Crews who inspect wind turbines, power lines and solar farms need a folding quadcopter that carries two cameras at once: one for close detail from a safe distance, one for the wide view. The cameras must aim separately. Some jobs, such as the underside of a bridge, need one camera above the aircraft looking up.

The aircraft travels in a van and is set up by one person in gloves, without tools. It works beside steel towers and live conductors, where a magnetic compass can't be trusted, so it must hold position and heading without one. Light rain and dust are normal.

It is sold through survey-equipment dealers as a premium product. Reliability counts for more than price, but parts must still suit steady production. The maker builds small aircraft on benches with hand tools. It can pay for hard tooling, but has no workshop for laying up composites.

| Need | Target or limit |
|---|---|
| Yearly volume | 4,000 |
| Flight time with both cameras | 24 min, at a mean draw of at most 870 W |
| Supply, to suit the crews' chargers | 22.8 V nominal |
| Load at each camera station | 0.63 kg, with its aiming gear |
| Camera aim | all round; 30° up to straight down; 90°/s |
| Take-off mass | at most 7 kg |
| Ready to fly, propellers included | within 1,000 x 1,000 x 450 mm |
| Packed, with hand-removable parts off | within 800 x 320 x 270 mm |
| Landing | 3 g, upright |
| Weather | IP43 (IEC 60529), -20 to 50 °C |

---

**What the flight time asks of rotors and packs**

I budget 6.1 kg at take-off, so each rotor lifts 6.1 x 9.81 / 4 = 15 N in hover. A 432 mm (17 inch) propeller sweeps 0.147 m². Its ideal hover power is 15^1.5 / √(2 x 1.225 x 0.147) = 97 W. With a rotor efficiency of 0.6 and 0.8 for motor and controller, four take about 805 W, and electronics add some 40 W. That 845 W is only 3% inside 870 W on guessed efficiencies, so the draw isn't shown until a hover is measured. Induced power rises as the diameter falls: 381 mm (15 inch) propellers would need about 955 W and end the flight at 22 minutes.

Energy comes from two bought 22.8 V, 174.6 Wh packs in parallel: 349 Wh / 870 W = 24 minutes. A single pack saves 0.89 kg but lasts only about 15 minutes.

Each motor is a 3515 outrunner of 350 KV, driving its propeller directly. At about 4,000 rpm, hover asks 161 W / 419 rad/s = 0.38 N m, against 0.45 N m rated. The 25 A limit gives 0.68 N m, so about 27 N of thrust. I size the structure for 35 N at each rotor.

**Arms that fold without working loose**

Neighbouring rotors stand about 449 mm apart, which leaves some 17 mm between tips. Each arm folds 52° about an upright pin beside its tube. If that pin and its fork carried the bending alone, 35 N x 213 mm = 7.5 N m would put some 550 N on each of two small plastic bushes, 13.7 mm apart from middle to middle, and wear there would be magnified at the rotor. So a ribbed collar in glass-filled PBT slides over both halves of the joint. A quarter turn on two ramps draws it onto a 5° taper, and a sprung ball stops it turning back. Whether the plastic keeps its grip despite creep and vibration is to be tested.

The tubes are bought carbon, 22 mm outside and 20 mm inside, since no lay-up can be done here. At the drilled section by the knuckle the stress is 35 N x 167 mm / 271 mm³ = 22 MPa. A spring pin at each end sets the rotor's axis and backs the glue.

**One casting as the backbone**

Arms, legs, boards and camera mounts all meet in the hull. Carbon plates with machined clamps would be light, but need many fittings and a separate rainproof box. I choose a die-cast A380 frame with 2.2 mm walls and all its bosses, closed by PC-ABS covers. The packs slide in from behind under it, on an extruded rail and moulded runners, and a sprung bolt drops behind each.

**Two cameras that never meet**

Both cameras in one yoke would share a pan axis and couldn't aim separately. I give each its own three-axis gimbal under the nose, with pan axes 154 mm apart. I estimate swept radii of about 74 mm, which leaves 6 mm between them in every pose while the dampers rest; their sway must be worked out.

Each socket sits in a plate on three silicone dampers. A screw and keeper through each damper hold the camera if the rubber tears. At 3 g a station pulls 0.63 x 9.81 x 3 = 18.5 N. A third socket above the hull takes the zoom gimbal when it must look up. A keyed bayonet with a release button changes cameras by hand.

All six gimbal motors are alike: 0.02 N m rated, 0.04 peak, on two 6 x 10 x 3 bearings 9.4 mm apart. If balance is held within 1.6 mm, gravity asks 0.63 x 9.81 x 0.0016 = 0.01 N m.

Pan turns 330° each way between stops. A slip ring would turn endlessly, which nobody asks, and adds sliding contacts to the camera's signals. Instead three flat flexes wind like a clock spring round an arbor in the hollow shaft. With 18 µm copper in mid-thickness, the mean strain over the full travel is 0.009 mm x 11.5 rad / 158 mm = 0.07%.

**Heading without a compass**

Two satellite antennas 304 mm apart give heading as well as position: 10 mm of error between them is 1.9°. They stand on moulded outriggers above the leg sockets, locked by index plungers.

**Landing, and getting the legs off**

Two splayed carbon legs carry skids 342 mm apart, with rubber ends. A 3 g landing puts 90 N on each leg. With 82 mm of sideways lever at the socket's mouth, the 20 x 18 mm strut sees 7.4 N m / 270 mm³ = 27 MPa. A hand lever opens the clamp and the leg pulls out. Retracting legs would add motors and save nothing in the case.

**Cooling air that may be wet**

Vents into the hull would bring rain to the boards. The fan's air therefore stays in a closed path: nose grille, mesh, rubber boot, extruded heat sink, moulded duct, tail grille. The computer's 14 W warm the fan's free flow of 7 m³/h by about 6 °C. The belly cover has a lip and drains. The motors stay open, with slots 0.9 mm high. Motors and pods drain through groups of 0.9 mm holes, since single drains of 2 and 1.7 mm would let a 1 mm wire in.

**How 4,000 a year are made**

Hard tooling pays at this volume, and many pieces repeat four times. Frame, arm fittings, leg sockets and gimbal arms are die-cast, with draft, then drilled or reamed where fits matter. Motor bases and bells, camera sockets and gimbal heads are turned from 6061-T6, because bearings, magnets and the coupling need true diameters. Pods, propellers and damper plates are moulded in PA6-GF30. Heat sink, rail and stays are sawn from extrusions. Packs, carbon tubes, camera modules, bearings, windings, antennas and fasteners are bought.

**Leads and assembly**

The power board feeds each arm through a 40 A fuse, and has a separate 8 V converter for each of two gimbals. Power, signal and aerial leads run inside the arm tubes, with loops in the hull for folding. Silicone, not in the model yet, must close the holes where leads enter the fins, the sensor bar and the upper socket, and where they enter or leave the gimbal motors: round a 1.2 mm aerial lead, the fin's 2.5 mm hole would leave 1.3 mm open. 

Roots, fan, duct and boards go into the open frame first, then legs, outriggers and arms, whose leads are plugged in while the hull is open. Covers, carrier, sensor bar and camera mounts follow, then gimbals, propellers and packs. In service, propellers, legs, packs and cameras come off by hand. The top cover takes eight screws, and four of them lie under the upper camera plate, which must come off its dampers first.

**Check against the brief**

- Volume: the processes suit it, but the bench hours for each aircraft aren't worked out. Cost: not costed.
- Flight time: 24 minutes only by running the packs flat. With 15% kept for landing it is about 20 minutes, so missed in service. Two full 0.63 kg loads raise the draw to about 900 W, over the limit, and cost about another minute. To be tested. The packs must hold 870 W x 0.4 h / 0.85 = 409 Wh, in denser cells. With the parachute named below the draw rises to about 1,030 W at 7 kg; longer arms, stronger motors and the largest propellers that 1,000 mm allows, (1,000 - 17) / 2 = 491 mm, still leave (1,030 - 40) x 432 / 491 + 40 = 911 W, so the buyer must say whether draw, mass or width gives way.
- Supply: met, 22.8 V.
- Station load: gimbal torque met if the balance holds; strength of the whole mount and damping to be tested.
- Aim: met, 330° each way in pan, 45° up and 130° down. The hull, legs and other camera can enter the picture. 90°/s is the drives' rating, to be tested.
- Mass: met without the parachute, 6.1 kg budgeted; my sum of the parts is nearer 6.2 kg, or 6.4 kg with two full 0.63 kg loads. A 0.6 kg parachute uses up the 7 kg before the switches are counted, so it must be lighter.
- Ready to fly: met with both cameras below, 881 x 879 x 398 mm. Missed with the zoom camera on top, which reaches about 480 mm when it tilts. Legs 30 mm shorter would ground the wide camera, so I ask the buyer whether 480 mm will do for such jobs.
- Packed: met, 699 x 281 x 236 mm with legs, propellers and cameras off.
- Landing: at 3 g on both legs the struts' 27 MPa is far below the several hundred that carbon tube bears; sockets, tees and skids are to be tested, and a one-legged landing isn't covered.
- IP43: missed for solids as drawn, since the hollow pins in the arm tubes leave 1.8 mm open to a 1 mm wire, and the 4 mm screwdriver holes in the camera housings, behind the idler arms, let one in too. These and the lead holes must be filled, and the belly's drains narrowed from 0.97 to 0.9 mm to allow for moulding. Rain is to be tested, and so is whether water runs out through such fine holes and the motors stay cool enough.
- -20 to 50 °C: to be tested.
- One person in gloves, no tools: every joint opens by hand, but the camera release is under 2 mm thick and may need a broader button; to be tried.
- Position and heading without a compass: to be tested in the field. Under a bridge the satellites are hidden, so drift on cameras and gyros must be worked out.

Two dangers need a cure. A lost rotor means a crash, perhaps onto the crew: the hull needs a self-firing parachute of less than 7 - 6.4 = 0.6 kg, which may cost some 2 minutes of flight. The outriggers fold through the propeller discs, so blades must be turned aside first, and a switch in each fork must keep the motors from starting until its outrigger is locked. Still to be worked out are the parachute's place beside the upper camera and its pull on the frame, and a sealed switch at each plunger with its lead into the hull. The model below still lacks every change named here and in the list, and can't be released without parachute and switches.

These weak spots stay open. The zoom camera clears the ground by only 20 mm when it tilts, and by about 16 mm when it also rolls, so long grass is a risk. Legs 30 mm longer would make 428 mm with both cameras below, but 510 mm with one on top, so I ask the buyer which matters more. The coupling takes only this aircraft's gimbals. The flexes' life rests on calculation, and needs a cycling test before release.

design.py (build123d, millimetres) builds the pieces and their assembly, and ends with product, the parts list, where each made piece names the folder of its shop programs. Its other words: bodies: what moves as one, the first standing still; joins: how the copies of a body hold; joints: a tree, each at 0 in the pose drawn; stops: copies that meet at the end of a range; followers: pushed along until they touch; springs: their two ends; cables: drawn only; order: each copy with the way it comes from, and how far; show: about six seconds of the product at work; limbs: a latch, tab or flap that bends as part of its piece; yearly: how many are made in a year; spec: the ratings, loads, sizes and flows of such a product; drives: what moves each axis; tools: tool points with their payload; balances: it walks, flies, swims or balances. Part 1 of 5:

FILE: design.py
"""Folding inspection quadcopter with two gimbal cameras. The nose points to -y, the skids stand on z = 0."""
import math
from collections import namedtuple

from build123d import *


CUT = Mode.SUBTRACT
DRAFT, SEAT_DRAFT = 1.5, 0.55
TAP_PITCH = {2: 0.4, 2.5: 0.45, 3: 0.5, 4: 0.7, 6: 0.75}
M4_CLEAR, M3_CLEAR, M25_CLEAR, M3_COUNTERBORE = 4.5, 3.4, 2.9, 6.5  # ISO 273 and DIN 974
Drilled = namedtuple("Drilled", "at along d depth tap ream flat", defaults=(0, False, False))  # tap: depth of the thread; flat: a counterbore
UP, DOWN = (0, 0, 1), (0, 0, -1)
X_OUT, X_IN, FORWARD, AFT = (1, 0, 0), (-1, 0, 0), (0, -1, 0), (0, 1, 0)
ROLL_PIN_D, DOWEL_D, DOWEL_L = 3, 1.5, 4
SHUT_LEAN, WALL_R, RIB_R, LIP_R = 3, 1, 0.8, 0.4  # of mouldings: the lean where the mould shuts on itself, and the radii of inside corners


def sin(degrees):
    return math.sin(math.radians(degrees))


def cos(degrees):
    return math.cos(math.radians(degrees))


def tan(degrees):
    return math.tan(math.radians(degrees))


def both(*points):
    """The points and their mirror images across x = 0."""
    return [(s * p[0], *p[1:]) for p in points for s in (1, -1)]


def whole(half):
    """A closed outline from its half at x > 0."""
    return [*half, *((-p[0], *p[1:]) for p in reversed(half))]


def oblong(x0, x1, y0, y1, r=0):
    return [(x0, y0, r), (x1, y0, r), (x1, y1, r), (x0, y1, r)]


def strip(a, b, width):
    """The outline of a straight bar from a to b."""
    side = Vector(a[1] - b[1], b[0] - a[0]).normalized() * (width / 2)
    return [(p[0] + s * side.X, p[1] + s * side.Y) for p, s in ((a, -1), (b, -1), (b, 1), (a, 1))]


def circle_of(radius, count, start=0):
    return [(radius * cos(start + 360 * k / count), radius * sin(start + 360 * k / count)) for k in range(count)]


def inward(radius, angle, z):
    """The place and the way of a radial hole."""
    return (radius * cos(angle), radius * sin(angle), z), (-cos(angle), -sin(angle), 0)


# ---- Arms: x runs out along the tube from the hull's face, the hinge pin stands at +y
Arm = namedtuple("Arm", "x y sweep length")
FRONT, REAR = Arm(57, -105, -35, 215), Arm(63.5, 85, 41, 225)
ARM_Z, ARM_RISE, FOLD = 259.5, 7, 52
TUBE_D, TUBE_WALL, BOND = 22, 1, 0.1
FLANGE_D, FLANGE_T, ROOT_BORE, ROOT_FLOOR = 41, 7, 10, 3
PIN_X, PIN_Y, PIN_D, PIN_L = 12, 20.5, 3, 32
BARREL_R, BARREL_H, FORK_HALF = 3.7, 8.6, 9.5
BUSH_D, BUSH_L, BUSH_FLANGE, BUSH_T = 4.5, 5, 7.5, 0.75
JOINT_D, JOINT_TAPER, JOINT_BORE = 29, 5, 21  # the half shells under the collar
TONGUE_END, TONGUE_SLOPE = 29, 3
COLLAR_X, COLLAR_L, COLLAR_D, COLLAR_LIP, COLLAR_RIBS, COLLAR_TURN, LUG_REACH = 17.2, 27.8, 33.6, 3, 18, 90, 13.3
RAMP_SPAN, RAMP_RISE, RAMP_TOUCH, RAMP_WALL, RAMP_STOP = 144, 2.6, 10, 10, 1.6  # two ramps behind the lugs take up 0.9 mm of wear, and end at a wall
RAMP_FOOT = COLLAR_X + COLLAR_L - RAMP_RISE * (0.5 + RAMP_TOUCH / RAMP_SPAN)
WEDGE, GRIP = 0.03, 0.03  # by so much the tightened collar presses on its lugs and on its taper
CLICK_X, CLICK_D, CLICK_L, CLICK_BALL, CLICK_STROKE, CLICK_SUNK = 38, 3, 7, 2, 0.65, 0.1  # a sprung ball keeps the collar from turning back
CLICKS = [*range(-50, 11, 10), COLLAR_TURN]
CLICK = Pos(CLICK_X, JOINT_D / 2 - (CLICK_X - COLLAR_X) * tan(JOINT_TAPER) - CLICK_SUNK, 0) * Rot(0, 0, -JOINT_TAPER) * Rot(-90, 0, 0)
TUBE_START, SPIGOT_L, SPIGOT_D = 50, 22, TUBE_D - 2 * TUBE_WALL - BOND
TUBE_PIN_X, TUBE_PIN_L = TUBE_START + 8, 6  # a spring pin at each end of the tube sets the rotor's axis and backs the glue
ROOT_SCREWS, ROOT_PEGS, ROOT_PEG_D, ROOT_PAD = circle_of(8, 4, 45), both((15, 0)), 3, 5.2
ROOT_HOLES = [Drilled((PIN_X, PIN_Y, PIN_L / 2), DOWN, PIN_D - 0.02, PIN_L + 2, ream=True)]
KNUCKLE_HOLES = [Drilled((PIN_X, PIN_Y, BARREL_H), DOWN, BUSH_D - 0.02, 2 * BARREL_H + 2, ream=True), Drilled((TUBE_PIN_X, 0, SPIGOT_D / 2), DOWN, ROLL_PIN_D, 4.5),
                 Drilled(tuple(CLICK.position), tuple(-Plane(CLICK).z_dir), CLICK_D - 0.02, CLICK_L - 1, ream=True)]

# ---- Motor pod: z is the rotor's axis, the tube comes in from -x
POD_D, POD_LOW, POD_TOP, POD_WALL, POD_DECK = 42, -8, 21, 2, 3
SLEEVE_D, SLEEVE_END, TUBE_END, POD_PIN_X = 25.8, -68, -38, -52
POD_HOLES = [Drilled((POD_PIN_X, 0, SLEEVE_D / 2), DOWN, ROLL_PIN_D, 4)]
LAMP_W, LAMP_X, LAMP_TOP, LAMP_DRAFT = 8, 23.5, 16, 3
POD_SCREWS = [(0, 15.4), (0, -15.4)]
ESC_D, ESC_T, ESC_Z, THERMAL_PAD = 37, 1.6, -7, oblong(-14, 11, -8, 8, 2)
FLOOR_T, FLOOR_RIB = 3.5, 4
FIN_W, FIN_TOP, FIN_FOOT = 18, POD_LOW - FLOOR_T, -84
FIN_SIDE = [(23, FIN_TOP), (-12, FIN_TOP), (-12, FIN_TOP - 2.5), (-1, FIN_TOP - 2.5), (7.6, -23, 4), (-2.5, FIN_FOOT, 1.5), (9.5, FIN_FOOT, 1.5)]
FIN_WINDOW = [(19.3, -15, 0.8), (5, -15, 0.8), (10.6, -22, 3), (1.2, -80, 0.8), (7, -80, 0.8)]
FIN_SCREWS = [(-8, 5), (-8, -5)]
AERIAL_LEAD, POD_DRAINS = (14, 0), [(-17.5, 0), (-15.5, 0), (-16.5, 4), (-16.5, -4)]  # between the floor's ribs
DRAIN_D = 0.9  # keeps a 1 mm wire out
FLOOR_HOLES = [*(Drilled((x, y, FIN_TOP), UP, 2.5, FLOOR_T + 2, FLOOR_T + 1) for x, y in FIN_SCREWS), *(Drilled((x, y, FIN_TOP), UP, DRAIN_D, FLOOR_T + 1) for x, y in POD_DRAINS)]
FIN_HOLES = [*(Drilled((x, y, FIN_TOP), DOWN, M25_CLEAR, 4) for x, y in FIN_SCREWS), Drilled((*AERIAL_LEAD, FIN_TOP), DOWN, 2.5, 5)]

# ---- Rotor motor, a 3515 outrunner: z = 0 on the pod's deck
MOTOR_D, BEARING_BORE, BEARING_D, BEARING_W, POST_D = 41, 5, 11, 5, 14
SLIP, SEAT_FIT, HUB_FIT = 0.01, 0.01, 0.03  # shafts slide in their bearings and are pressed into their rotors; outer rings are a light press
SHAFT_D, PRESS_D = BEARING_BORE - 2 * SLIP, BEARING_BORE - HUB_FIT  # its inner rings are bonded while the wave washer preloads them
SKIRT_FLOOR, SKIRT_H, BASE_LOW, BASE_TOP, BELL_CEILING, BELL_TOP = 1.2, 12.5, 0.1, 5.7, 38, 41
WAVE_T, CLIP_T, GROOVE_D = 0.6, 0.7, 4
STATOR_D, STATOR_Z, STATOR_H, AIR_GAP = 35, 13.2, 15, 0.3
IRON_LOW, IRON_TOP, IRON_BORE, MAGNET_TOP = 13, 31, 38.4, 28.4  # the steel can that carries the magnets and their flux
MOTOR_SCREWS = circle_of(12.5, 4, 45)
PHASE_LEAD, PHASE_HOLE, PHASE_SEAL_D, PHASE_CORES, PHASE_CORE_D = (-12, 0), 5, 6, circle_of(1.3, 3, -120), 2.1
TOP_SEAT = BELL_CEILING - WAVE_T
SLOT_W, SLOT_DISC, SLOT_DEPTH, SLOT_COUNT = 0.9, 40, 3.2, 6
SKIRT_SLOTS, BELL_SLOTS = (5.5, 7.8, 10.1), (32, 34.1, 36.2)


def bearing_seats(low, top, d, width, shoulder):
    """A post's bore: a seat at each end, against a shoulder that touches the outer ring only."""
    r = (d - SEAT_FIT) / 2
    return [(r + 0.3, low), (r, low + 0.3), (r, low + width), (shoulder / 2, low + width), (shoulder / 2, top - width), (r, top - width), (r, top - 0.3), (r + 0.3, top)]


SKIRT_OUT = [(19.7, 0), (20, 0.3), (20, 4), (MOTOR_D / 2, 4.8), (MOTOR_D / 2, SKIRT_H)]
SKIRT_IN = [(POST_D / 2 + 0.05, 0), (POST_D / 2 + 0.05, SKIRT_FLOOR), (18.8, SKIRT_FLOOR), (18.8, 4.4), (19.3, 5.2), (19.3, SKIRT_H)]
SKIRT_HOLES = [*(Drilled((x, y, 0), UP, M3_CLEAR, 3) for x, y in MOTOR_SCREWS), Drilled((*PHASE_LEAD, 0), UP, PHASE_HOLE, 3.5),
               *(Drilled(*inward(20, a, SKIRT_FLOOR + 0.55), DRAIN_D, 2.5) for a in range(170, 191, 5))]  # the last five drain its low side
BASE_OUT = [(POST_D / 2 - 0.3, BASE_LOW), (POST_D / 2, BASE_LOW + 0.3), (POST_D / 2, SKIRT_FLOOR), (15.7, SKIRT_FLOOR), (16, SKIRT_FLOOR + 0.3), (16, BASE_TOP), (8, BASE_TOP),
            (8, STATOR_Z), (POST_D / 2, STATOR_Z), (POST_D / 2, TOP_SEAT - 0.4), (POST_D / 2 - 0.4, TOP_SEAT)]
BASE_IN = bearing_seats(BASE_LOW, TOP_SEAT, BEARING_D, BEARING_W, 9.5)
BASE_HOLES = [*(Drilled((x, y, SKIRT_FLOOR), UP, 3, 7, 5.7) for x, y in MOTOR_SCREWS), Drilled((*PHASE_LEAD, SKIRT_FLOOR), UP, PHASE_HOLE, 6.5)]
PILOT_D, PILOT_TOP, BELL_LOW, BELL_SPIGOT = 9, 45, MAGNET_TOP + 0.1, IRON_BORE / 2 - 0.03
BELL_OUT = [(BELL_SPIGOT - 0.3, BELL_LOW), (BELL_SPIGOT, BELL_LOW + 0.3), (BELL_SPIGOT, IRON_TOP), (MOTOR_D / 2, IRON_TOP), (MOTOR_D / 2, 39), (19, BELL_TOP), (PILOT_D / 2, BELL_TOP),
            (PILOT_D / 2, PILOT_TOP - 0.4), (PILOT_D / 2 - 0.4, PILOT_TOP)]
BELL_IN = [(18.1, BELL_LOW), (18.1, BELL_CEILING), (PRESS_D / 2 + 0.3, BELL_CEILING), (PRESS_D / 2, BELL_CEILING + 0.3), (PRESS_D / 2, PILOT_TOP)]
ADAPTER_SCREWS = circle_of(12.4, 3, 60)
BELL_HOLES = [Drilled((x, y, BELL_TOP), DOWN, 2.5, 5, 4) for x, y in ADAPTER_SCREWS]
SHAFT_LOW, SHAFT_TOP, SHAFT_CHAMFERS = -2, 57.5, (0.3, 0.6)

# ---- Propeller, 17 x 6 inch, and its push-and-twist adapter, in the motor's coordinates. The motor's shaft centres the hub and holds it square
PROP_D, PROP_PITCH = 432, 152
HUB_D, HUB_LOW, HUB_TOP, HUB_WALL, BLADE_Z = 36, 43, 58, 1.7, 50.5
WEB_LOW, WEB_TOP, ADAPTER_TOP, BOSS_D, BOSS_LOW, RIDGE_H = 51, 53, 44, 10, 47, 1.2
HOOKS, HOOK_IN, HOOK_OUT, HOOK_W, HOOK_T, HOOK_TURN = 3, 8.5, 11, 6, 3, 45
HOOK_HEAD = [(HOOK_IN, -HOOK_W / 2, 0.5), (14.4, -HOOK_W / 2, 0.5), (12.4, HOOK_W / 2, 0.5), (HOOK_IN, HOOK_W / 2, 0.5)]  # slanted, so that it refuses the other hand
HOOK_NOTCH = oblong(HOOK_OUT - 0.8, HUB_D / 2, -HOOK_W / 2 - 0.8, HOOK_W / 2 + 0.8)  # lets the mould reach the head from below
HUB_HOLES = [Drilled((0, 0, HUB_TOP), DOWN, BEARING_BORE + 0.03, HUB_TOP - BOSS_LOW + 2, ream=True)]
SPRING_D, SPRING_WIRE, SPRING_FREE = 14.5, 1, 14  # 12 N as fitted, 15 N to free the hub
BLADE_EDGE = 0.9  # blunt edges and tip
# radius, chord ahead of the axis, chord behind it, thickness, share of the full pitch
BLADE = [(14, 9.5, 9.5, 4.4, 0), (21, 10, 10.5, 4.4, 0), (33, 13, 16, 4.2, 0.33), (50, 17, 24, 3.8, 0.8), (70, 19, 27, 3.4, 1), (100, 18, 24, 3, 1),
         (130, 15.5, 20, 2.6, 1), (160, 12.5, 16, 2.2, 1), (190, 8.5, 12.5, 1.8, 1), (207, 4.5, 10.5, 1.5, 1), (PROP_D / 2 - 0.2, -1, 9, 1.3, 1)]
PROP_ANGLES = (-55, 20, 48, -41)

# ---- Hull: a die-cast frame between two covers; its plan is given at the height of the arms
FRAME_LOW, FRAME_TOP, FRAME_WALL, DECK_T = 238, 281, 2.2, 1.8
BELLY_LOW, COVER_WALL, WAIST_X, TAIL_Y = 230, 1.8, 64, 122


def on_face(arm, along):
    """The corner of the hull at that distance aft of the arm's axis."""
    return (arm.x - along * sin(arm.sweep), arm.y + along * cos(arm.sweep), 4)


NOSE_Y = on_face(FRONT, -28)[1]
HULL = whole([on_face(FRONT, -28), on_face(FRONT, 30), (74, -62, 8), (WAIST_X, -48, 8), (WAIST_X, 32, 8), (79, 54, 8),
              on_face(REAR, -24), on_face(REAR, 28), (43, TAIL_Y, 6)])
HULL_LEAN = [ARM_RISE if k in (0, 6, 10, 16) else DRAFT for k in range(len(HULL))]
DOME = [(284, 1), (288.4, 0.94), (292.5, 0.79), (294.6, 0.6), (296, 0.4)]  # height, share of the plan
DECK_LOW, BOSS_TOP, RIM_H = FRAME_TOP - DECK_T, 284, 1.8
LIP_T, LIP_PLAY = 1.1, 0.3  # the belly cover's lip inside the frame, which sheds rain
# Screws and openings inside the hull
BELLY_SCREWS = both((29, -112), (35, 100))
CARRIER_SCREWS = both((48, -20), (48, 4))
STAY_SCREWS = both((62, -70))
COVER_SCREWS = both((26, -100), (30, 88))
MOUNT_SCREWS = both((38, -45), (14, 22))
DUCT_SCREWS = both((20.5, -88), (20.5, -38))
DECK_WINDOWS = [oblong(28, 54, -88, -54, 5), oblong(28, 41, -36, 12, 4), oblong(26, 58, 32, 70, 6)]
DECK_RIB_Y, DECK_RIB_L, DECK_RIB_W = 16, 22, 4.5  # it takes the sprue
VENT_D, ARM_LEAD_D, FAN_S, FAN_T = 25, 10.5, 30, 10
FAN_SCREWS, FAN_HOLE = both((12, -12)), 2.4
DUCT_W, DUCT_LOW, DUCT_Y, DUCT_FLANGE, DUCT_WALL = 32, 251, (-111, 6), 24, 1.3
TROUGH_W, TROUGH_NECK, SUMP = 34.2, 75, [(100, DUCT_LOW), (112, 245.6)]  # behind its neck the air duct narrows, and its floor falls to the tail vent's lower edge
COMPUTER_Y, COMPUTER_T = -62, 9
COMPUTER_SCREWS = [(0, COMPUTER_Y - 26), (0, COMPUTER_Y + 26)]
DUCT_HOLES = [*(Drilled((x, y, DECK_LOW), DOWN, 3, 5.5, 4.2) for x, y in DUCT_SCREWS), *(Drilled((x, y, DUCT_LOW), UP, 3, 5.5, 4.2) for x, y in COMPUTER_SCREWS)]
BOARD_T = 1.6
POWER_Y, POWER_Z, POWER_SIZE = 49, 248, (84, 90)
POWER = Pos(0, POWER_Y, POWER_Z) * Rot(0, 180, 0)  # its parts and plugs face the belly cover
POWER_HOLES = both((38, -27.5), (38, 27.5))
FLIGHT_Y, FLIGHT_SIZE = -10, (46, 46)
FLIGHT_HOLES = both((19, -19), (19, 19))
BUTTON_X, BUTTON_D = 32, 12
# Where leads meet the boards, in each board's coordinates
ESC_POWER, ESC_PHASES, ESC_SIGNAL = [(-14.2, 3), (-14.2, -3)], [(-0.9, y) for y in (-5, 0, 5)], (0.8, 9.7)
PACK_PLUGS, ARM_PLUGS = both((11.5, -45)), [(-42, -15), (42, -15), (42, 1), (-42, 1)]
RAIL_PLUGS = {"ZOOM PORT": (34.5, 41), "WIDE PORT": (-34.5, 41), "UPPER PORT": (20.8, 41), "COMPUTER": (9, 41), "FAN": (-0.6, 41), "FLIGHT": (-10.6, 41), "EXPANSION": (-21.6, 41)}
ESC_PLUGS, FRONT_PLUGS, REAR_PLUGS = [(19.4, -10), (-19.4, -10), (-19.4, 10), (19.4, 10)], *([(x, y) for x in (-10, 0, 10)] for y in (-19.4, 19.4))
RANGER_Y, RANGER_D = -78, 12
PACK_LEAD, NOSE_LEAD, CHIN_LEAD, PORT_LEAD = (0, -32.7), (0, -112), (0, -8), (18, -108)
BELLY_LEADS, BELLY_LEAD_D, PACK_SLOT, DRAINS_Y = [NOSE_LEAD, CHIN_LEAD, *both(PORT_LEAD)], 6, (21.6, 5.6), (-98, 106)
UPPER_LEAD_D, COAX_HOLE = 4, 3.2

# ---- Nose and tail faces: z points out of the hull
NOSE = Location(Plane((0, NOSE_Y, ARM_Z), (1, 0, 0), (0, -cos(DRAFT), sin(DRAFT))))
TAIL = Location(Plane((0, TAIL_Y, ARM_Z), (-1, 0, 0), (0, cos(DRAFT), sin(DRAFT))))
GRILLE_W, GRILLE_LOW, GRILLE_TOP, GRILLE_OUT, GRILLE_SLOTS, GRILLE_PITCH = 46, -21, 16, 9, 5, 7.8
GRILLE_SCREWS, GRILLE_TAB = both((2 * GRILLE_PITCH, 10.4)), 2.3  # deep in the outer slots

# ---- Battery carrier and packs
CARRIER_PLAN = whole([(26, -41, 3), (42.4, -27, 3), (42.4, 55, 3)])
CARRIER_WALL, LEDGE_Z, CHIN_Z, CHIN_IN, EAR_T = 1.8, 146, 122, 4, 3
CARRIER_SLANT = [(10, BELLY_LOW), (50, 160), (51, LEDGE_Z + CARRIER_WALL)]
PACK_X, PACK_Y, PACK_Z = (2, 39.3), (-34, 102), (LEDGE_Z + CARRIER_WALL, BELLY_LOW - 0.4)
PACK_MIDDLE, PACK_CORNER, CONTACT_Y, CONTACT_LOW = sum(PACK_X) / 2, (11, 9.5), (-37.5, -28), 212
RUNNER_X, RUNNER_Y, RUNNER_W = 24.5, -29.7, 1.6  # ribs in the chin that carry the packs
RUNNERS = [((x, CARRIER_PLAN[0][1]), (x, CARRIER_PLAN[2][1])) for x in (-RUNNER_X, RUNNER_X)]
DOWN_EYES = [(0, -20, 12), (0, 34, 12), *both((12, 7, 15))]  # two cameras and two ultrasound heads
RAIL_W, RAIL_WING, RAIL_Y, RAIL_LEAD, RAIL_BOSS = 6, (7, 222, 224.5), (0, 97), 60, 2  # its end is bevelled to lead the packs in
RAIL_SCREWS, CONTACT_SCREWS = [(0, y) for y in (8, 42, 76)], both((17, PACK_LEAD[1]))
RAIL_HOLES = [Drilled((x, y, BELLY_LOW), DOWN, 3, 10.5, 9) for x, y in RAIL_SCREWS]
# A sprung bolt drops behind each pack; a thumb pushes it up. z = 0 on the belly's underside
LATCH_W, LATCH_L, LATCH_OUT, LATCH_TRAVEL, LATCH_GUIDE, LATCH_EAR, LATCH_FLOOR = 10, 9, 5.4, 5.5, FRAME_LOW - BELLY_LOW, 1.6, 2
LATCH = oblong(-LATCH_W / 2, LATCH_W / 2, -LATCH_L / 2, LATCH_L / 2, 1)
LATCH_AT, LATCH_POST = both((PACK_MIDDLE, PACK_Y[1] + 0.1 + LATCH_L / 2)), FRAME_LOW + LATCH_EAR + LATCH_TRAVEL
LATCH_SPRING_D, LATCH_WIRE, LATCH_FREE, LATCH_FITTED = 6, 0.55, 19, LATCH_POST - BELLY_LOW - LATCH_FLOOR  # 4 N at rest, 8 N pressed

# ---- Legs: the socket's x points out of the hull's side
LEG_Y, LEG_SPLAY, LEG_OUT, LEG_D, SKID_D, SKID_L = -10, 19.5, 20, 20, 18, 328
BUMPER_D, BUMPER_L, BUMPER_END = 29, 24, 4
SOCKET_D, SOCKET_MOUTH, SOCKET_DEPTH, SOCKET_TOP, SOCKET_PLATE, SOCKET_HALF = 26, -16, 7, 15, 3, 29
SOCKET_SCREWS = [(y, z) for y in (-24.5, 24.5) for z in (-14, 8)]
CLAMP_AT, EAR_Y, LEVER_T, COAX_Z = (39.5, -4), 6, 5, 17.3
LEVER = [(-5.6, 5.6, 5), (5.8, 5.6, 5), (7.5, -9), (16.5, -38, 0.8), (6, -30, 1), (-4.6, -5, 3)]
LEVER_WINDOW = [(1.4, -13, 0.6), (6.6, -12.5, 0.6), (12.6, -32.2, 0.6), (7.8, -28.6, 0.6)]
LEVER_HEX, LEVER_SWING, CLAMP_AF, CLAMP_HEAD, CLAMP_L = 2.6, 150, 7, 2.8, 25  # the bolt is tightened first, then the lever is bonded over its hexagon
CLAMP_WASHER, CLAMP_WASHER_D = 10, 8  # a spacer washer keeps the lever beside the stowed outrigger
TEE_L, TEE_H, TEE_SEAT = 30, 42, 11
CROSS_PIN_L, KEY_Z, TEE_PIN_Z = 24, SOCKET_DEPTH - 2.5, 30  # one pin keys the strut's notch in the socket, the other the tee on the strut
TEE_HOLES = [Drilled((0, -CROSS_PIN_L / 2, TEE_PIN_Z), AFT, ROLL_PIN_D, CROSS_PIN_L + 2)]

# ---- Outriggers, about their hinge, and the antenna trays
HINGE_AT, RIGGER_W, FORK_IN, FORK_OUT = (24.5, 23), 26, 13.6, 20
STOW, LOWERED = 137, 100  # with the leg out, it folds until its strut lies on the clamp's ears; with the leg in, it is only lowered
COAX_BEND, COAX_LOOP = 5, 7  # the radius and half the straight of the coax's slack loop behind the hinge
HINGE_SEAT = FORK_IN + 1.8  # the hinge screw's head is sunk in one ear, and both ears carry its shank
ANTENNA_AT, ANTENNA_D, ANTENNA_H, GUARD_D, TRAY_T, TRAY_BOSS, PAD_T = (64, 90), 65, 25, 89, 2, 11, 3
SMA_D, SMA_PITCH, SMA_END = 6.35, 25.4 / 36, -12  # the SMA connector's 1/4-36 thread
PAD_Z = ANTENNA_AT[1] - TRAY_BOSS
RIGGER = [(-9, -8.6), (-5.8, -8.6), (-3.2, -4.6, 2), (4.6, -4.6, 4.4), (4.6, 2, 4), (1.6, 8.6, 3), (1.6, 15.4, 2), (-7, 24, 1), (45, PAD_Z - PAD_T, 1), (58, PAD_Z - PAD_T),
          (58, PAD_Z), (42, PAD_Z), (-18, 19, 1), (-13.5, 14.5), (-8, 10, 3), (-8.4, 3, 2), (-14, -0.6, 3), (-14, -5.4, 3)]
RIGGER_SLEEVES = [strip((-8.6, 26.2), (-1, 33.8), 5.4), strip((38, 72.8), (42.6, 77.4), 5.4)]  # the thick ends of the strut
LOCK_AT, LOCK_D, LOCK_THREAD, LOCK_STROKE = (-10, -3), 3, 6, 4  # an index plunger in the fork locks the raised outrigger
RIGGER_POCKET = [(-6.4, -3, 0.6), (-3.6, -1.6, 0.8), (-3.6, 3.6, 1.5), (1.3, 4.1, 0.8), (-0.5, 8.1, 5), (-0.5, 13.9, 0.8), (-10.4, 23.2, 0.8), (-14, 18.6, 0.8), (-6, 11.2, 0.8)]
PAD_SCREWS, TRAY_SCREWS = [(-11, 7), (-11, -7)], [(18, 12), (18, -12)]
RIGGER_HOLES = [*(Drilled((ANTENNA_AT[0] + x, y, PAD_Z), DOWN, M3_CLEAR, PAD_T + 1.5) for x, y in PAD_SCREWS), Drilled((LOCK_AT[0], -RIGGER_W / 2, LOCK_AT[1]), AFT, LOCK_D + 0.1, RIGGER_W + 2)]
SOCKET_HOLES = [*(Drilled((SOCKET_PLATE, y, z), (-1, 0, 0), M3_CLEAR, SOCKET_PLATE + 2) for y, z in SOCKET_SCREWS),
                Drilled((CLAMP_AT[0], -EAR_Y, CLAMP_AT[1]), AFT, M4_CLEAR, EAR_Y + 1.4), Drilled((CLAMP_AT[0], EAR_Y, CLAMP_AT[1]), FORWARD, 4, EAR_Y + 1.9, EAR_Y + 0.7),
                Drilled((HINGE_AT[0], -FORK_OUT, HINGE_AT[1]), (0, 1, 0), 3.1, 2 * FORK_OUT + 2)]  # two wave washers take up the hinge's play
HINGE_COUNTERBORE = Drilled((HINGE_AT[0], -FORK_OUT, HINGE_AT[1]), (0, 1, 0), M3_COUNTERBORE, FORK_OUT - HINGE_SEAT, flat=True)

# ---- Sensor bar and its brackets
BAR_BACK, BAR_LOW, BAR_TOP, STEREO_X, STEREO_Z, STEREO_D, STEREO_FRONT, EYE_D = -196, 201, 210, 56, 206, 18, -212, 13
PILOT_AT, DRUM_D, DRUM_W = (0, -212, 217), 14, 24
PILOT_SCREWS = both((10, 215))
BRACKET_X, BRACKET_W, BRACKET_SCREW, BRACKET_PAD, BAR_SCREW_Z = 30.5, 6, (36.5, -1.5), 3, 214.5

# ---- Gimbal mounts: each socket sits in a spoked plate on three dampers
PORT_X, PORT_Y, UPPER_Y = 77, -138, -19
DAMPERS = [*both((56, -26)), (0, 62)]
DAMPER_D, DAMPER_H, EYE_OD, EYE_ID, EYE_T = 12, 11.5, 15, 6, 2
PLATE_Z, PLATE_RING, UPPER_Z = 185.5, 7.5, 313.5
BEAM_LOW, BEAM_T, MOUNT_LOW = PLATE_Z + DAMPER_H, 5, 297
BEAM_TOP, BEAM_Y = BEAM_LOW + BEAM_T, PORT_Y + DAMPERS[0][1]
STAY_L = 18
STAY = [(-28, 0, 0.5), (5, 0, 0.5), (5, BELLY_LOW - BEAM_TOP, 0.5), (-14, BELLY_LOW - BEAM_TOP, 1)]
STAY_WINDOW = [(-24, 2.5, 1), (-3.5, 2.5, 1), (-3.5, BELLY_LOW - BEAM_TOP - 2.5, 1), (-12.5, BELLY_LOW - BEAM_TOP - 2.5, 1)]
STAY_HOLES = [Drilled((0, 0, 0), UP, M3_CLEAR, BELLY_LOW - BEAM_TOP + 2)]
BRACKET_HOLES = [Drilled((BRACKET_X, BEAM_Y, BEAM_TOP), UP, 3, 8, 6), Drilled((BRACKET_X, BAR_BACK, BAR_SCREW_Z), (0, 1, 0), 3, 9, 7),
                 Drilled(tuple((NOSE * Pos(*BRACKET_SCREW)).position), tuple(Plane(NOSE).z_dir), M3_CLEAR, BRACKET_PAD + 1.5)]
KEEPER_GAP, KEEPER_D, STUD_D, STUD_H, DAMPER_HEAD = 1.5, 8.6, 4.6, 7, 1.6  # a screw and a keeper through each damper catch the camera if it tears
KEEPER_HOLES = [Drilled((0, 0, 0), DOWN, 2.5, 6.9, 5.2)]
# The bayonet coupling, with z = 0 on the plate's back. The ring turns its lugs under the head's
PORT_D, PORT_BORE, PORT_TOP, PORT_FACE, PORT_FLANGE, PORT_ROOF = 29.5, 24, 13.5, -12.5, -10.55, 2.5
RING_D, RING_TOP, RING_LIP, RING_LOW, RING_RIBS, RING_TURN = 37.2, -7.8, -9.4, -20, 24, 60
COUPLING_D, NECK_D, LUGS, LUG_SPAN, LUG_T = 33.4, 31.2, (90, 210, 330), 36, 2.5
GAP_CUTTER, HEAD_GAP, PORT_GAP = 6, 75, 36  # the mill's arcs between the head's lugs, and those that let the ring's lugs past the socket's flange
GAP_R = (NECK_D + GAP_CUTTER) / 2 + 0.05
RING_BORE, RING_KEY = COUPLING_D / 2 + 0.2, (257, 265)
RING_EAR = [(-5, -17), (-1.2, -17), (-1.2, -21.2), (-4.4, -20.8)]
CATCH_X, CATCH_Y, CATCH_T, CATCH_BITE, CATCH_LIFT = (-1, 21), (-23.4, -19.4), 1.6, 1.5, 5.5  # a leaf on the plate clicks behind the ear; its button lifts it
PORT_SCREWS, PORT_SCREW_Z, PLATE_OD = (25, 120, 228), -4.8, 36  # uneven, so that socket and contact block go in one way only
CONTACT_Z, KEYWAY_D, PORT_CAP_Z = (-6.8, -1.3), 4, RING_LOW - 0.3
PORT_OUT = [(COUPLING_D / 2, PORT_FACE), (COUPLING_D / 2, PORT_FLANGE), (PORT_D / 2, PORT_FLANGE), (PORT_D / 2, PORT_TOP - 2), (PORT_D / 2 - 2, PORT_TOP)]
PORT_IN = [(PORT_BORE / 2 + 0.5, PORT_FACE), (PORT_BORE / 2, PORT_FACE + 0.5), (PORT_BORE / 2, PORT_TOP - PORT_ROOF), (3, PORT_TOP - PORT_ROOF), (3, PORT_TOP)]
PORT_HOLES = [Drilled(*inward(PORT_D / 2, a, PORT_SCREW_Z), 2.5, 5, 3.8) for a in PORT_SCREWS]
PLATE_HOLES = [Drilled(*inward(PLATE_OD / 2, a, PORT_SCREW_Z), M25_CLEAR, 5) for a in PORT_SCREWS]

# ---- Gimbal motor, the same in all six joints
DRIVE_H, DRIVE_D, DRIVE_FOOT, DRIVE_CEILING, FOOT_PILOT = 14.5, 28, 3, 11.5, 12
DRIVE_BORE, DRIVE_BEARING_D, DRIVE_BEARING_W = 6, 10, 3  # two MR106, 9.4 apart, preloaded by a wave washer
DRIVE_SEATS = (-1.5, DRIVE_CEILING - WAVE_T)
DRIVE_STATOR_D, DRIVE_STATOR_Z, DRIVE_STATOR_H, DRIVE_MAGNET_OD = 23, 4.8, 5, 26.4
SPINDLE_D, SPINDLE_HUB, SPINDLE_FLANGE, SPINDLE_LOW, SPINDLE_TOP, SPINDLE_BORE, CUP_PILOT = DRIVE_BORE - SLIP, DRIVE_BORE - HUB_FIT, 7.4, -3.2, DRIVE_H + 1.5, 4, 9
FOOT_SCREWS, ROTOR_SCREWS, WINDING_LEAD = circle_of(9.5, 3, 30), circle_of(9.5, 2), (0, 10)
FOOT_OUT = [(FOOT_PILOT / 2 - 0.3, DRIVE_SEATS[0]), (FOOT_PILOT / 2, DRIVE_SEATS[0] + 0.3), (FOOT_PILOT / 2, 0), (12.7, 0), (13, 0.3), (13, DRIVE_FOOT), (7.75, DRIVE_FOOT),
            (7.75, DRIVE_STATOR_Z), (POST_D / 2, DRIVE_STATOR_Z), (POST_D / 2, DRIVE_SEATS[1] - 0.4), (POST_D / 2 - 0.4, DRIVE_SEATS[1])]
FOOT_IN = bearing_seats(*DRIVE_SEATS, DRIVE_BEARING_D, DRIVE_BEARING_W, 9)
FOOT_HOLES = [*(Drilled((x, y, 0), UP, 2.5, 5, 4) for x, y in FOOT_SCREWS), Drilled((*WINDING_LEAD, 0), UP, 2.5, 4.2)]
SPINDLE_OUT = [(SPINDLE_FLANGE / 2, SPINDLE_LOW), (SPINDLE_FLANGE / 2, DRIVE_SEATS[0]), (SPINDLE_D / 2, DRIVE_SEATS[0]), (SPINDLE_D / 2, SPINDLE_TOP - 0.25), (SPINDLE_D / 2 - 0.25, SPINDLE_TOP)]
SPINDLE_IN = [(SPINDLE_BORE / 2 + 0.8, SPINDLE_LOW), (SPINDLE_BORE / 2, SPINDLE_LOW + 0.8), (SPINDLE_BORE / 2, SPINDLE_TOP - 0.4), (SPINDLE_BORE / 2 + 0.4, SPINDLE_TOP)]  # flared for the leads
CUP_OUT = [(DRIVE_D / 2, 3.6), (DRIVE_D / 2, DRIVE_H - 0.4), (DRIVE_D / 2 - 0.4, DRIVE_H), (CUP_PILOT / 2, DRIVE_H), (CUP_PILOT / 2, SPINDLE_TOP - 0.3),
           (CUP_PILOT / 2 - 0.3, SPINDLE_TOP)]
CUP_IN = [(DRIVE_MAGNET_OD / 2 + 0.03, 3.6), (DRIVE_MAGNET_OD / 2 + 0.03, 10.2), (12.6, 10.2), (12.6, DRIVE_CEILING), (SPINDLE_HUB / 2 + 0.3, DRIVE_CEILING),
          (SPINDLE_HUB / 2, DRIVE_CEILING + 0.3), (SPINDLE_HUB / 2, SPINDLE_TOP)]
STOP_ANGLE, STOP_Z, STOP_R = 30, 12.9, 15.7  # a dowel in the cup runs in a groove of the roll or tilt motor's can
CUP_HOLES = [*(Drilled((x, y, DRIVE_H), DOWN, 2.5, 5, 4) for x, y in ROTOR_SCREWS), Drilled(*inward(DRIVE_D / 2, STOP_ANGLE, STOP_Z), DOWEL_D - 0.02, DRIVE_D / 2 - STOP_R + DOWEL_L, ream=True)]
CAN_D, CAN_BORE, CAN_MOUTH, CAN_FLOOR, CAN_BACK, CAN_TAB, CAN_PORT = 34, 29, 13.7, 2, -5.5, 22, 18
CAN_HOLES = [*((x, y, M25_CLEAR) for x, y in FOOT_SCREWS), (*WINDING_LEAD, 2.5), (0, 0, FOOT_PILOT)]
CAP_SCREWS, CAP_T, CAP_DOME = circle_of(12.2, 3, 90)[1:], 1.3, 2

# ---- Gimbals
# The tilt axis lies below the pan cup and ahead of the pan axis; reach: from it to the yoke's bar; the camera stands aside of the roll axis to balance the tilt motor
# Each gimbal is balanced about pan too, and sweeps a circle that is clear of its neighbour's
Gimbal = namedtuple("Gimbal", "x drop ahead reach aside")
ZOOM, WIDE = Gimbal(-PORT_X, 67.5, 12, 57, 4), Gimbal(PORT_X, 56.5, 14, 53, 5)
PAN_RANGE, ROLL_RANGE, TILT_RANGE = [-330, 330], [-90, 60], [-45, 130]  # to the stops
PAN_D, PAN_LOW, PAN_FLOOR, PAN_H, PAN_ARM_RUN = 35, 144.5, 5, 13.5, 75  # the arm and its channel taper over that run
PAN_FOOT = PAN_LOW + PAN_FLOOR + DRIVE_H
HEAD_TOP = PAN_FOOT - PLATE_Z - PORT_FACE  # the head is drawn in the pan motor's coordinates
HEAD_SHOULDER = PAN_FOOT - PLATE_Z - RING_LOW + 0.3
HEAD_OUT = [(COUPLING_D / 2 - 0.4, HEAD_TOP), (COUPLING_D / 2, HEAD_TOP + 0.4), (COUPLING_D / 2, HEAD_TOP + LUG_T), (NECK_D / 2, HEAD_TOP + LUG_T), (NECK_D / 2, HEAD_SHOULDER),
            (PAN_D / 2 - 0.3, HEAD_SHOULDER), (PAN_D / 2, HEAD_SHOULDER + 0.3), (PAN_D / 2, 5.5)]
PLUG_D, BOARD_SEAT, PLUG_KEY_D = 28.1, -6.6, 2.5
PLUG_TOP = PAN_FOOT - PLATE_Z - CONTACT_Z[0]
MATED_H, CROWN_D, CROWN_H, CROWN_WALL = 6.3, 19.2, 2, 0.5  # a mated top-entry JST SH plug, and the hollow crown in which its leads turn
HEAD_IN = [(PLUG_D / 2 + 0.3, HEAD_TOP), (PLUG_D / 2, HEAD_TOP + 0.3), (PLUG_D / 2, BOARD_SEAT), (13, BOARD_SEAT), (13, -CAN_FLOOR), (FOOT_PILOT / 2 + 0.05, -CAN_FLOOR),
           (FOOT_PILOT / 2 + 0.05, 0), (STOP_R, 0), (STOP_R, 5.5)]
# Pan's stop: the head's dowel takes a loose ring along, until the ring's lower tab meets a lug in the pan cup
STOP_RING, STOP_LEDGE, STOP_TAB, PAN_STOP_Z = (DRIVE_D / 2 + 0.25, 16.1), 11, 18, 2.4
HEAD_HOLES = [*(Drilled((x, y, 0), DOWN, d, 3.5) for x, y, d in CAN_HOLES[:-1]), Drilled(*inward(PAN_D / 2, 90, PAN_STOP_Z), DOWEL_D - 0.02, 3, ream=True)]
GIMBAL_BOARD_D, GIMBAL_BOARD_T, GIMBAL_PLUG_R, BOARD_PEG, BOARD_PEG_D = 27.6, 1, 8.2, (7, 10), 1.2
BOARD_BACK, PAN_LEAD, PAN_LEAD_NOTCH = BOARD_SEAT - GIMBAL_BOARD_T, (-5.4, 8.9), 1.3  # the pan motor's lead lies in a notch of the controller, clear of all that turns
# Pan's clock spring: three flex leads wind from a cup between the controller's sockets onto a slotted arbor in the hollow shaft
FLEX_T, FLEX_W, FLEX_TURNS = 0.07, 4, {"roll": 7, "camera": 6.75, "tilt": 6.5}  # from the slot to each one's socket, with pan at 0
FLEX_CUP_D, FLEX_CUP_WALL, FLEX_RIM = 12.2, 0.8, BOARD_BACK - 5.4
ARBOR_D, ARBOR_HOLE, ARBOR_SPIGOT, ARBOR_SLOT, ARBOR_WEB = 4.2, 5, 8, 1, 1.1
CAMERA_HALF, YOKE_BAR, YOKE_H, IDLER_X, IDLER_D = 28, 5.5, 17, 29, 22
IDLER_SCREWS = (-4.4, 4.4)
CASE_WALL, SEAT_WALL, CASE_SEAT_D = 1.5, 2.5, 31
Case = namedtuple("Case", "face front back")
ZOOM_CASE = Case(whole([(22, -30, 1.5), (27.5, -24.5, 1.5), (27.5, 24.5, 1.5), (22, 30, 1.5)]), -42, 46)
WIDE_CASE = Case(oblong(-27.5, 27.5, -29, 29, 19), -16, 34)
CASE_SCREWS = both((12, -19))
BEZEL_T, BEZEL_RING, WINDOW_D, ZOOM_FINS = 5, 9, 44, 9
BEZEL_SCREWS = both((21.5, 23.5), (21.5, -23.5))
LENS_D, LENS_FRONT, HOOD_D, HOOD_FRONT = 52, -39, 59, -51
CASE_HOLES = [*(Drilled((-CAMERA_HALF, y, 0), (1, 0, 0), M25_CLEAR, 5) for y, _ in ROTOR_SCREWS), Drilled((-CAMERA_HALF, 0, 0), (1, 0, 0), CUP_PILOT + 0.1, 6.5),
              *(Drilled((CAMERA_HALF, y, 0), (-1, 0, 0), 4, 6) for y, _ in ROTOR_SCREWS), Drilled((CAMERA_HALF, 0, 0), (-1, 0, 0), PRESS_D, 8, ream=True)]
IDLER_HOLES = [Drilled((IDLER_X, 0, 0), (1, 0, 0), BEARING_D + 0.03, BEARING_W + 5, ream=True)]


# ---- Where things stand
def arm_place(arm, side):
    return Pos(side * arm.x, arm.y, ARM_Z) * Rot(0, 0, arm.sweep if side > 0 else 180 - arm.sweep) * Rot(0, -ARM_RISE, 0)


def seat(at, out):
    """The place of a screw whose head bears at that point and stands out that way."""
    return Location(Plane(at, z_dir=out))


def point(place, *at):
    return tuple((place * Pos(*at)).position)


def way(place, *along):
    return tuple(Vector(point(place, *along)) - place.position)


CORNERS = [(FRONT, 1), (FRONT, -1), (REAR, -1), (REAR, 1)]  # front left, front right, rear right, rear left
ARMS = [arm_place(*corner) for corner in CORNERS]
HINGES = [place * Rot(180 * (side * arm.y < 0), 0, 0) for place, (arm, side) in zip(ARMS, CORNERS)]
PODS = [place * Pos(arm.length, 0, 0) for place, (arm, _) in zip(ARMS, CORNERS)]
MOTORS = [place * Pos(0, 0, POD_TOP) for place in PODS]
ROTORS = [place * Rot(0, 0, angle) for place, angle in zip(MOTORS, PROP_ANGLES)]
SIDES = [Pos(0, LEG_Y, 0) * Rot(0, 0, turn) for turn in (0, 180)]
ON_WALL = Pos(WAIST_X, 0, ARM_Z) * Rot(0, -DRAFT, 0)
SOCKETS = [side * ON_WALL for side in SIDES]
LEG_AXIS = Pos(LEG_OUT, 0, 0) * Rot(0, DRAFT - LEG_SPLAY, 0)
SOCKET_HOLES.append(Drilled(point(LEG_AXIS, 0, 0, SOCKET_MOUTH), way(LEG_AXIS, 0, 0, 1), LEG_D + 0.03, SOCKET_DEPTH - SOCKET_MOUTH, ream=True))
SOCKET_HOLES.append(Drilled(point(Pos(HINGE_AT[0], 0, HINGE_AT[1]) * Rot(0, DRAFT, 0), LOCK_AT[0], -FORK_OUT, LOCK_AT[1]), AFT, LOCK_THREAD, FORK_OUT - FORK_IN + 3.5, FORK_OUT - FORK_IN + 2))
SOCKET_HOLES.append(Drilled(point(LEG_AXIS, 0, -SOCKET_D / 2 - 0.4, KEY_Z), AFT, ROLL_PIN_D, SOCKET_D + 3))
LEG_L = ((ON_WALL * LEG_AXIS).position.Z - BUMPER_D / 2) / cos(LEG_SPLAY)
FEET = [socket * LEG_AXIS * Pos(0, 0, -LEG_L) for socket in SOCKETS]
RIGGERS = [side * Pos(point(ON_WALL, HINGE_AT[0], 0, HINGE_AT[1])) for side in SIDES]
TRAYS = [rigger * Pos(ANTENNA_AT[0], 0, ANTENNA_AT[1]) for rigger in RIGGERS]
GIMBALS = [ZOOM, WIDE]
PORTS = [*(Pos(g.x, PORT_Y, PLATE_Z) for g in GIMBALS), Pos(0, UPPER_Y, UPPER_Z) * Rot(0, 180, 0)]
PANS = [Pos(g.x, PORT_Y, PAN_LOW) for g in GIMBALS]
CAMERAS = [pan * Pos(g.aside, -g.ahead, -g.drop) for pan, g in zip(PANS, GIMBALS)]
PAN_DRIVE = Pos(0, 0, PAN_FLOOR + DRIVE_H) * Rot(0, 180, 0)
TILT_DRIVE = Location(Plane((-CAMERA_HALF - DRIVE_H, 0, 0), (0, 0, -1), (1, 0, 0)))


def roll_drive(gimbal):
    return Location(Plane((0, gimbal.reach + YOKE_BAR - gimbal.ahead + DRIVE_H, -gimbal.drop), (1, 0, 0), (0, -1, 0)))


def cap_holes(drive):
    return [Drilled(point(drive, x, y, CAN_BACK), way(drive, 0, 0, 1), 2.5, 7, 5) for x, y in CAP_SCREWS]


def pan_arm_holes(gimbal):
    return [*(Drilled((x, 0, 0), UP, M25_CLEAR, PAN_FLOOR + 1.5) for x, _ in ROTOR_SCREWS), Drilled((0, PAN_D / 2 + 3, 3.2), FORWARD, 3, 8.5), *cap_holes(roll_drive(gimbal))]

def yoke_holes(gimbal):
    back = gimbal.reach + YOKE_BAR
    return [*(Drilled((x - gimbal.aside, back, 0), FORWARD, M25_CLEAR, YOKE_BAR + 1.5) for x, _ in ROTOR_SCREWS), Drilled((-gimbal.aside, back, 0), FORWARD, CUP_PILOT + 0.1, YOKE_BAR + 3),
            *(Drilled((IDLER_X, back - 2.5, z), X_IN, 2.5, 8, 6) for z in IDLER_SCREWS), *cap_holes(TILT_DRIVE)]


DRIVES = [place for g, pan, camera in zip(GIMBALS, PANS, CAMERAS) for place in (pan * PAN_DRIVE, pan * roll_drive(g), camera * TILT_DRIVE)]
OUTPUTS = [place * Rot(0, 0, 90 * (k % 3 == 2)) for k, place in enumerate(DRIVES)]
FRAME_HOLES = [
    *(Drilled((x, y, FRAME_LOW), UP, 3, 9, 7) for x, y in BELLY_SCREWS + CARRIER_SCREWS),
    *(Drilled((x, y, FRAME_LOW), UP, 3, 12, 10) for x, y in STAY_SCREWS),
    *(Drilled((x, y, BOSS_TOP), DOWN, 3, 7.5, 6) for x, y in COVER_SCREWS + MOUNT_SCREWS),
    *(Drilled((x, FLIGHT_Y + y, BOSS_TOP), DOWN, 2.5, 7, 6) for x, y in FLIGHT_HOLES),
    *(Drilled((x, POWER_Y + y, POWER_Z), UP, 3, 9, 7.4) for x, y in POWER_HOLES),
    *(Drilled(point(arm, 0, y, z), way(arm, -1, 0, 0), 2.5, ROOT_PAD + 2.5, ROOT_PAD + 1) for arm in ARMS for y, z in ROOT_SCREWS),
    *(Drilled(point(arm, 0, y, z), way(arm, -1, 0, 0), ROOT_PEG_D + 0.1, 3.6) for arm in ARMS for y, z in ROOT_PEGS),
    *(Drilled(point(arm, 0, 0, 0), way(arm, -1, 0, 0), ARM_LEAD_D, ROOT_PAD + 4) for arm in ARMS),
    *(Drilled(point(side, 0, y, z), way(side, -1, 0, 0), 3, 8.5, 7) for side in SOCKETS for y, z in SOCKET_SCREWS),
    *(Drilled(point(side, 0, 0, COAX_Z), way(side, -1, 0, 0), COAX_HOLE, 4) for side in SOCKETS),
    *(Drilled(point(end, 0, 0, 0), way(end, 0, 0, -1), VENT_D, 11) for end in (NOSE, TAIL)),
    *(Drilled(point(NOSE, x, y, 0), way(NOSE, 0, 0, -1), 3.2, 4) for x, y in FAN_SCREWS),
    *(Drilled(point(end, x, y, 0), way(end, 0, 0, -1), 2.5, 4.6, 3.2) for end in (NOSE, TAIL) for x, y in GRILLE_SCREWS),
    *(Drilled(point(NOSE, x, y, 0), way(NOSE, 0, 0, -1), 3, 9, 7.5) for x, y in both(BRACKET_SCREW)),
    *(Drilled(point(TAIL, x, y, 0), way(TAIL, 0, 0, -1), BUTTON_D + 0.2, 7) for x, y in both((BUTTON_X, 0))),
]


# ---- Features that the pieces share
def inset_corners(points, inset):
    """The corners (x, y, radius) of an outline whose sides are moved in, all alike or each by its own amount."""
    count = len(points)
    moves = inset if isinstance(inset, list) else [inset] * count
    spots = [Vector(p[0], p[1]) for p in points]
    hand = math.copysign(1, sum(spots[k - 1].cross(spots[k]).Z for k in range(count)))
    corners = []
    for k, spot in enumerate(spots):
        before, after = (spot - spots[k - 1]).normalized(), (spots[(k + 1) % count] - spot).normalized()
        turn = before.cross(after).Z
        moved = spot + (after * moves[k - 1] - before * moves[k]) * (hand / turn)
        radius = points[k][2] if len(points[k]) > 2 else 0
        shrink = (moves[k - 1] + moves[k]) / 2 * math.copysign(1, turn * hand)
        corners.append((moved.X, moved.Y, radius and max(radius - shrink, min(radius, 0.4))))
    return corners


def sketch(points, inset=0):
    """The face inside an outline of (x, y) or (x, y, corner radius)."""
    corners = inset_corners(points, inset)
    spots = [Vector(x, y) for x, y, _ in corners]
    ends, edges = [], []
    for k, (spot, (_, _, radius)) in enumerate(zip(spots, corners)):
        back, on = (spots[k - 1] - spot).normalized(), (spots[(k + 1) % len(spots)] - spot).normalized()
        half = math.acos(back.dot(on)) / 2
        run = radius / math.tan(half)
        ends.append((spot + back * run, spot + (back + on).normalized() * (radius / math.sin(half) - radius), spot + on * run))
    for k, (start, middle, end) in enumerate(ends):
        if corners[k][2]:
            edges.append(Edge.make_three_point_arc(start, middle, end))
        edges.append(Edge.make_line(end, ends[(k + 1) % len(ends)][0]))
    return Face(Wire(edges))


def stack(points, levels, plane=Plane.XY, mode=Mode.ADD):
    """An outline lofted through (height, inset) levels."""
    return loft([plane.offset(z) * sketch(points, inset) for z, inset in levels], ruled=True, mode=mode)


def edges_at(shape, *heights):
    """The edges that lie level at those heights."""
    return [edge for edge in shape.edges() if any(all(abs((edge @ t).Z - z) < 0.01 for t in (0, 0.5, 1)) for z in heights)]


def shell_room(points, levels):
    """The room inside a moulded shell: a stack with no sharp upright corner."""
    return loft([Pos(0, 0, z) * sketch([(x, y, max(r, 2 * WALL_R)) for x, y, r in inset_corners(points, inset)]) for z, inset in levels], ruled=True)


def rounded_room(points, levels, corners):
    """The same room, its edges rounded at the levels listed."""
    with BuildPart(mode=Mode.PRIVATE) as room:
        shell_room(points, levels)
        fillet(edges_at(room.part, *(levels[k][0] for k in corners)), WALL_R)
    return room.part


def pad(points, start, end, draft=DRAFT, plane=Plane.XY, mode=Mode.ADD):
    """An outline extruded from start to end, narrowing by the draft."""
    if not draft:
        return extrude(plane.offset(start) * sketch(points), end - start, dir=plane.z_dir, mode=mode)
    return stack(points, [(start, 0), (end, abs(end - start) * tan(draft))], plane, mode)


def twin(points, half, plane, draft=1, seats=(), mode=Mode.ADD):
    """An outline extruded both ways from its parting plane; the sides listed as seats get the least draft."""
    lean = [half * tan(SEAT_DRAFT if k in seats else draft) for k in range(len(points))]
    return stack(points, [(-half, lean), (0, 0), (half, lean)], plane, mode)


def spun(profile, plane=Plane.XY, mode=Mode.ADD):
    """A (radius, z) outline revolved about the plane's normal."""
    return revolve(plane * (Plane.XZ * sketch(profile)), Axis(plane.origin, plane.z_dir), mode=mode)


def sector(profile, start, end, plane=Plane.XY, mode=Mode.ADD):
    """A (radius, z) outline revolved from one angle to another."""
    return revolve(plane * (Rot(0, 0, start) * (Plane.XZ * sketch(profile))), Axis(plane.origin, plane.z_dir), end - start, mode=mode)


def spoke_plane(angle):
    return Plane(Rot(0, 0, angle))


def peg(at, d, start, end, draft=DRAFT, plane=Plane.XY, mode=Mode.ADD):
    """A round boss or core pin, d across at its start, narrowing by the draft."""
    tip = d / 2 - abs(end - start) * tan(draft)
    return spun([(0, start), (d / 2, start), (tip, end), (0, end)], Plane(plane.location * Pos(at[0], at[1])), mode)


def drill(holes):
    """Drilled, reamed and tapped holes; depth runs to the drill's point or the reamer's end, threads stand at their major diameter."""
    tools = []
    for hole in holes:
        r = (hole.d - TAP_PITCH[hole.d] if hole.tap else hole.d) / 2
        mouth = [(hole.d / 2, -0.6), (hole.d / 2, hole.tap), (r, hole.tap)] if hole.tap else [(r, -0.6)]
        cone = 0 if hole.flat else r * tan(31)
        bottom = [(r, hole.depth), (0, hole.depth + cone)] if hole.ream else [(r, hole.depth - cone), (0, hole.depth)]
        outline = Plane.XZ * sketch([(0, -0.6), *mouth, *bottom])
        tools.append(Plane(hole.at, z_dir=hole.along) * Solid.revolve(outline, 360, Axis.Z))
    add(tools, mode=CUT)


def machined(blank, holes):
    with BuildPart() as piece:
        add(blank)
        drill(holes)
    return piece.part


def turned(outside, inside):
    with BuildPart() as piece:
        spun(outside + inside[::-1])
    return piece.part


ALONG_X = Plane.YZ  # sketches in (y, z), heights along +x
ALONG_Y = Plane.XZ  # sketches in (x, z), heights along -y


# ---- Hull
def hull_level(z, wall=0):
    return (z, [(z - ARM_Z) * tan(lean) + wall / cos(lean) for lean in HULL_LEAN])


HULL_TOP, HULL_LOW = (inset_corners(HULL, hull_level(z)[1]) for z in (FRAME_TOP, FRAME_LOW))


def frame_casting():
    with BuildPart() as room:
        stack(HULL, [hull_level(FRAME_LOW - 1, FRAME_WALL), hull_level(DECK_LOW, FRAME_WALL)])
        for s in (1, -1):  # ribs that take the nose brackets' screws
            rib = [(s * x, y, r) for x, y, r in oblong(BRACKET_SCREW[0] - 3.6, 52, NOSE_Y - 2, NOSE_Y + 6.4, 1.5)]
            pad(rib, DECK_LOW + 0.5, ARM_Z - 6, 1.2, mode=CUT)
        for arm in ARMS:  # pads that take the arm roots' screws
            stack(oblong(-ROOT_PAD, 1, -10.6, 10.6, 1.5), [(-9.6, [0.5, 0, 0.5, 0]), (22, 0)], Plane(arm), CUT)
    with BuildPart() as frame:
        stack(HULL, [hull_level(FRAME_LOW), hull_level(FRAME_TOP)])
        add(room.part, mode=CUT)
        pad(inset_corners(HULL_TOP, COVER_WALL + 0.45), FRAME_TOP - 0.1, FRAME_TOP + RIM_H, 3)  # the rim that keeps rain from creeping under the top cover
        pad(inset_corners(HULL_TOP, COVER_WALL + 2), FRAME_TOP + RIM_H + 0.1, FRAME_TOP, 3, mode=CUT)
        for at in BELLY_SCREWS + CARRIER_SCREWS + STAY_SCREWS:
            peg(at, 7, DECK_LOW + 0.5, FRAME_LOW, 0.7)
        for x, y in POWER_HOLES:
            peg((x, POWER_Y + y), 7.2, DECK_LOW + 0.5, POWER_Z, 0.8)
        for at in LATCH_AT:  # the seats of the latches' springs
            peg(at, 8.1, DECK_LOW + 0.5, LATCH_POST, 0.6)
            peg(at, 4.6, LATCH_POST + 0.1, LATCH_POST - 3, 4)
        for at in [*COVER_SCREWS, *MOUNT_SCREWS, *((x, FLIGHT_Y + y) for x, y in FLIGHT_HOLES)]:
            peg(at, 6.6, FRAME_TOP - 0.5, BOSS_TOP, 3)
        pad(oblong(-DECK_RIB_L / 2, DECK_RIB_L / 2, DECK_RIB_Y - DECK_RIB_W / 2, DECK_RIB_Y + DECK_RIB_W / 2, 1), FRAME_TOP - 0.5, BOSS_TOP, 3)
        for side in SIDES:  # ribs that take the leg sockets' screws
            for y in {y for y, _ in SOCKET_SCREWS}:
                stack(oblong(WAIST_X - 6.4, WAIST_X - 1.5, y - 4, y + 4, 1.5), [(FRAME_LOW + 3, [0.8, -1, 0.8, 1.4]), (DECK_LOW + 0.5, 0)], Plane(side))
        for window in [*DECK_WINDOWS, *([(-x, y, r) for x, y, r in w] for w in DECK_WINDOWS)]:
            pad(window, FRAME_TOP + 0.1, DECK_LOW - 0.1, 3, mode=CUT)
        for at in DUCT_SCREWS:
            peg(at, M3_CLEAR + 0.2, FRAME_TOP + 0.1, DECK_LOW - 0.1, 3, mode=CUT)
    return frame.part


def make_frame():
    return machined(frame_casting(), FRAME_HOLES)


def dome(wall=0, past=0):
    """The top cover's body, or the room that lies so far inside it."""
    plan = inset_corners(HULL_TOP, wall + 0.15)
    with BuildPart() as body:
        loft([Pos(0, 0, z - wall * (1.1 - share ** 12 * 0.8)) * sketch([(x * share, y * share, r * share) for x, y, r in plan]) for z, share in DOME])
        stack(HULL_TOP, [(FRAME_TOP - past, wall), (DOME[0][0] - wall * 0.3, wall + 0.15)])
    return body.part


def make_top_cover():
    with BuildPart() as room:
        add(dome(COVER_WALL, 1))
        for at in COVER_SCREWS:
            peg(at, 10.4, MOUNT_LOW, BOSS_TOP, 2, mode=CUT)
    with BuildPart() as cover:
        add(dome())
        add(room.part, mode=CUT)
        for at in COVER_SCREWS:
            peg(at, 6.8, 296, BOSS_TOP + 2, 1.5, mode=CUT)
        for at in MOUNT_SCREWS:
            spun([(0, BOSS_TOP), (3.2, BOSS_TOP), (3.5, 294), (3.35, MOUNT_LOW), (0, MOUNT_LOW)], Plane((*at, 0)))
        for at in COVER_SCREWS + MOUNT_SCREWS:
            peg(at, M3_CLEAR + 0.3, MOUNT_LOW + 1, BOSS_TOP - 1, 0.6, mode=CUT)
        peg((0, RANGER_Y), RANGER_D + 0.4, MOUNT_LOW, 289, 1, mode=CUT)
        peg((0, UPPER_Y), UPPER_LEAD_D + 0.1, MOUNT_LOW, 292, 1, mode=CUT)
    return cover.part


def belly_body(wall=0, past=0):
    return stack(HULL_LOW, [(FRAME_LOW + past, wall), (FRAME_LOW - 2 + wall * 0.4, wall + 0.15), (BELLY_LOW + wall, 7 + wall * 0.45)], mode=Mode.PRIVATE)


def belly_room():
    inside = FRAME_WALL + LIP_PLAY + LIP_T + RIM_H * tan(ARM_RISE)
    return rounded_room(HULL_LOW, [(FRAME_LOW + RIM_H + 1, inside - 0.1), (FRAME_LOW - 3, inside + 0.1), (BELLY_LOW + COVER_WALL, 7 + COVER_WALL * 0.45)], (1, 2))
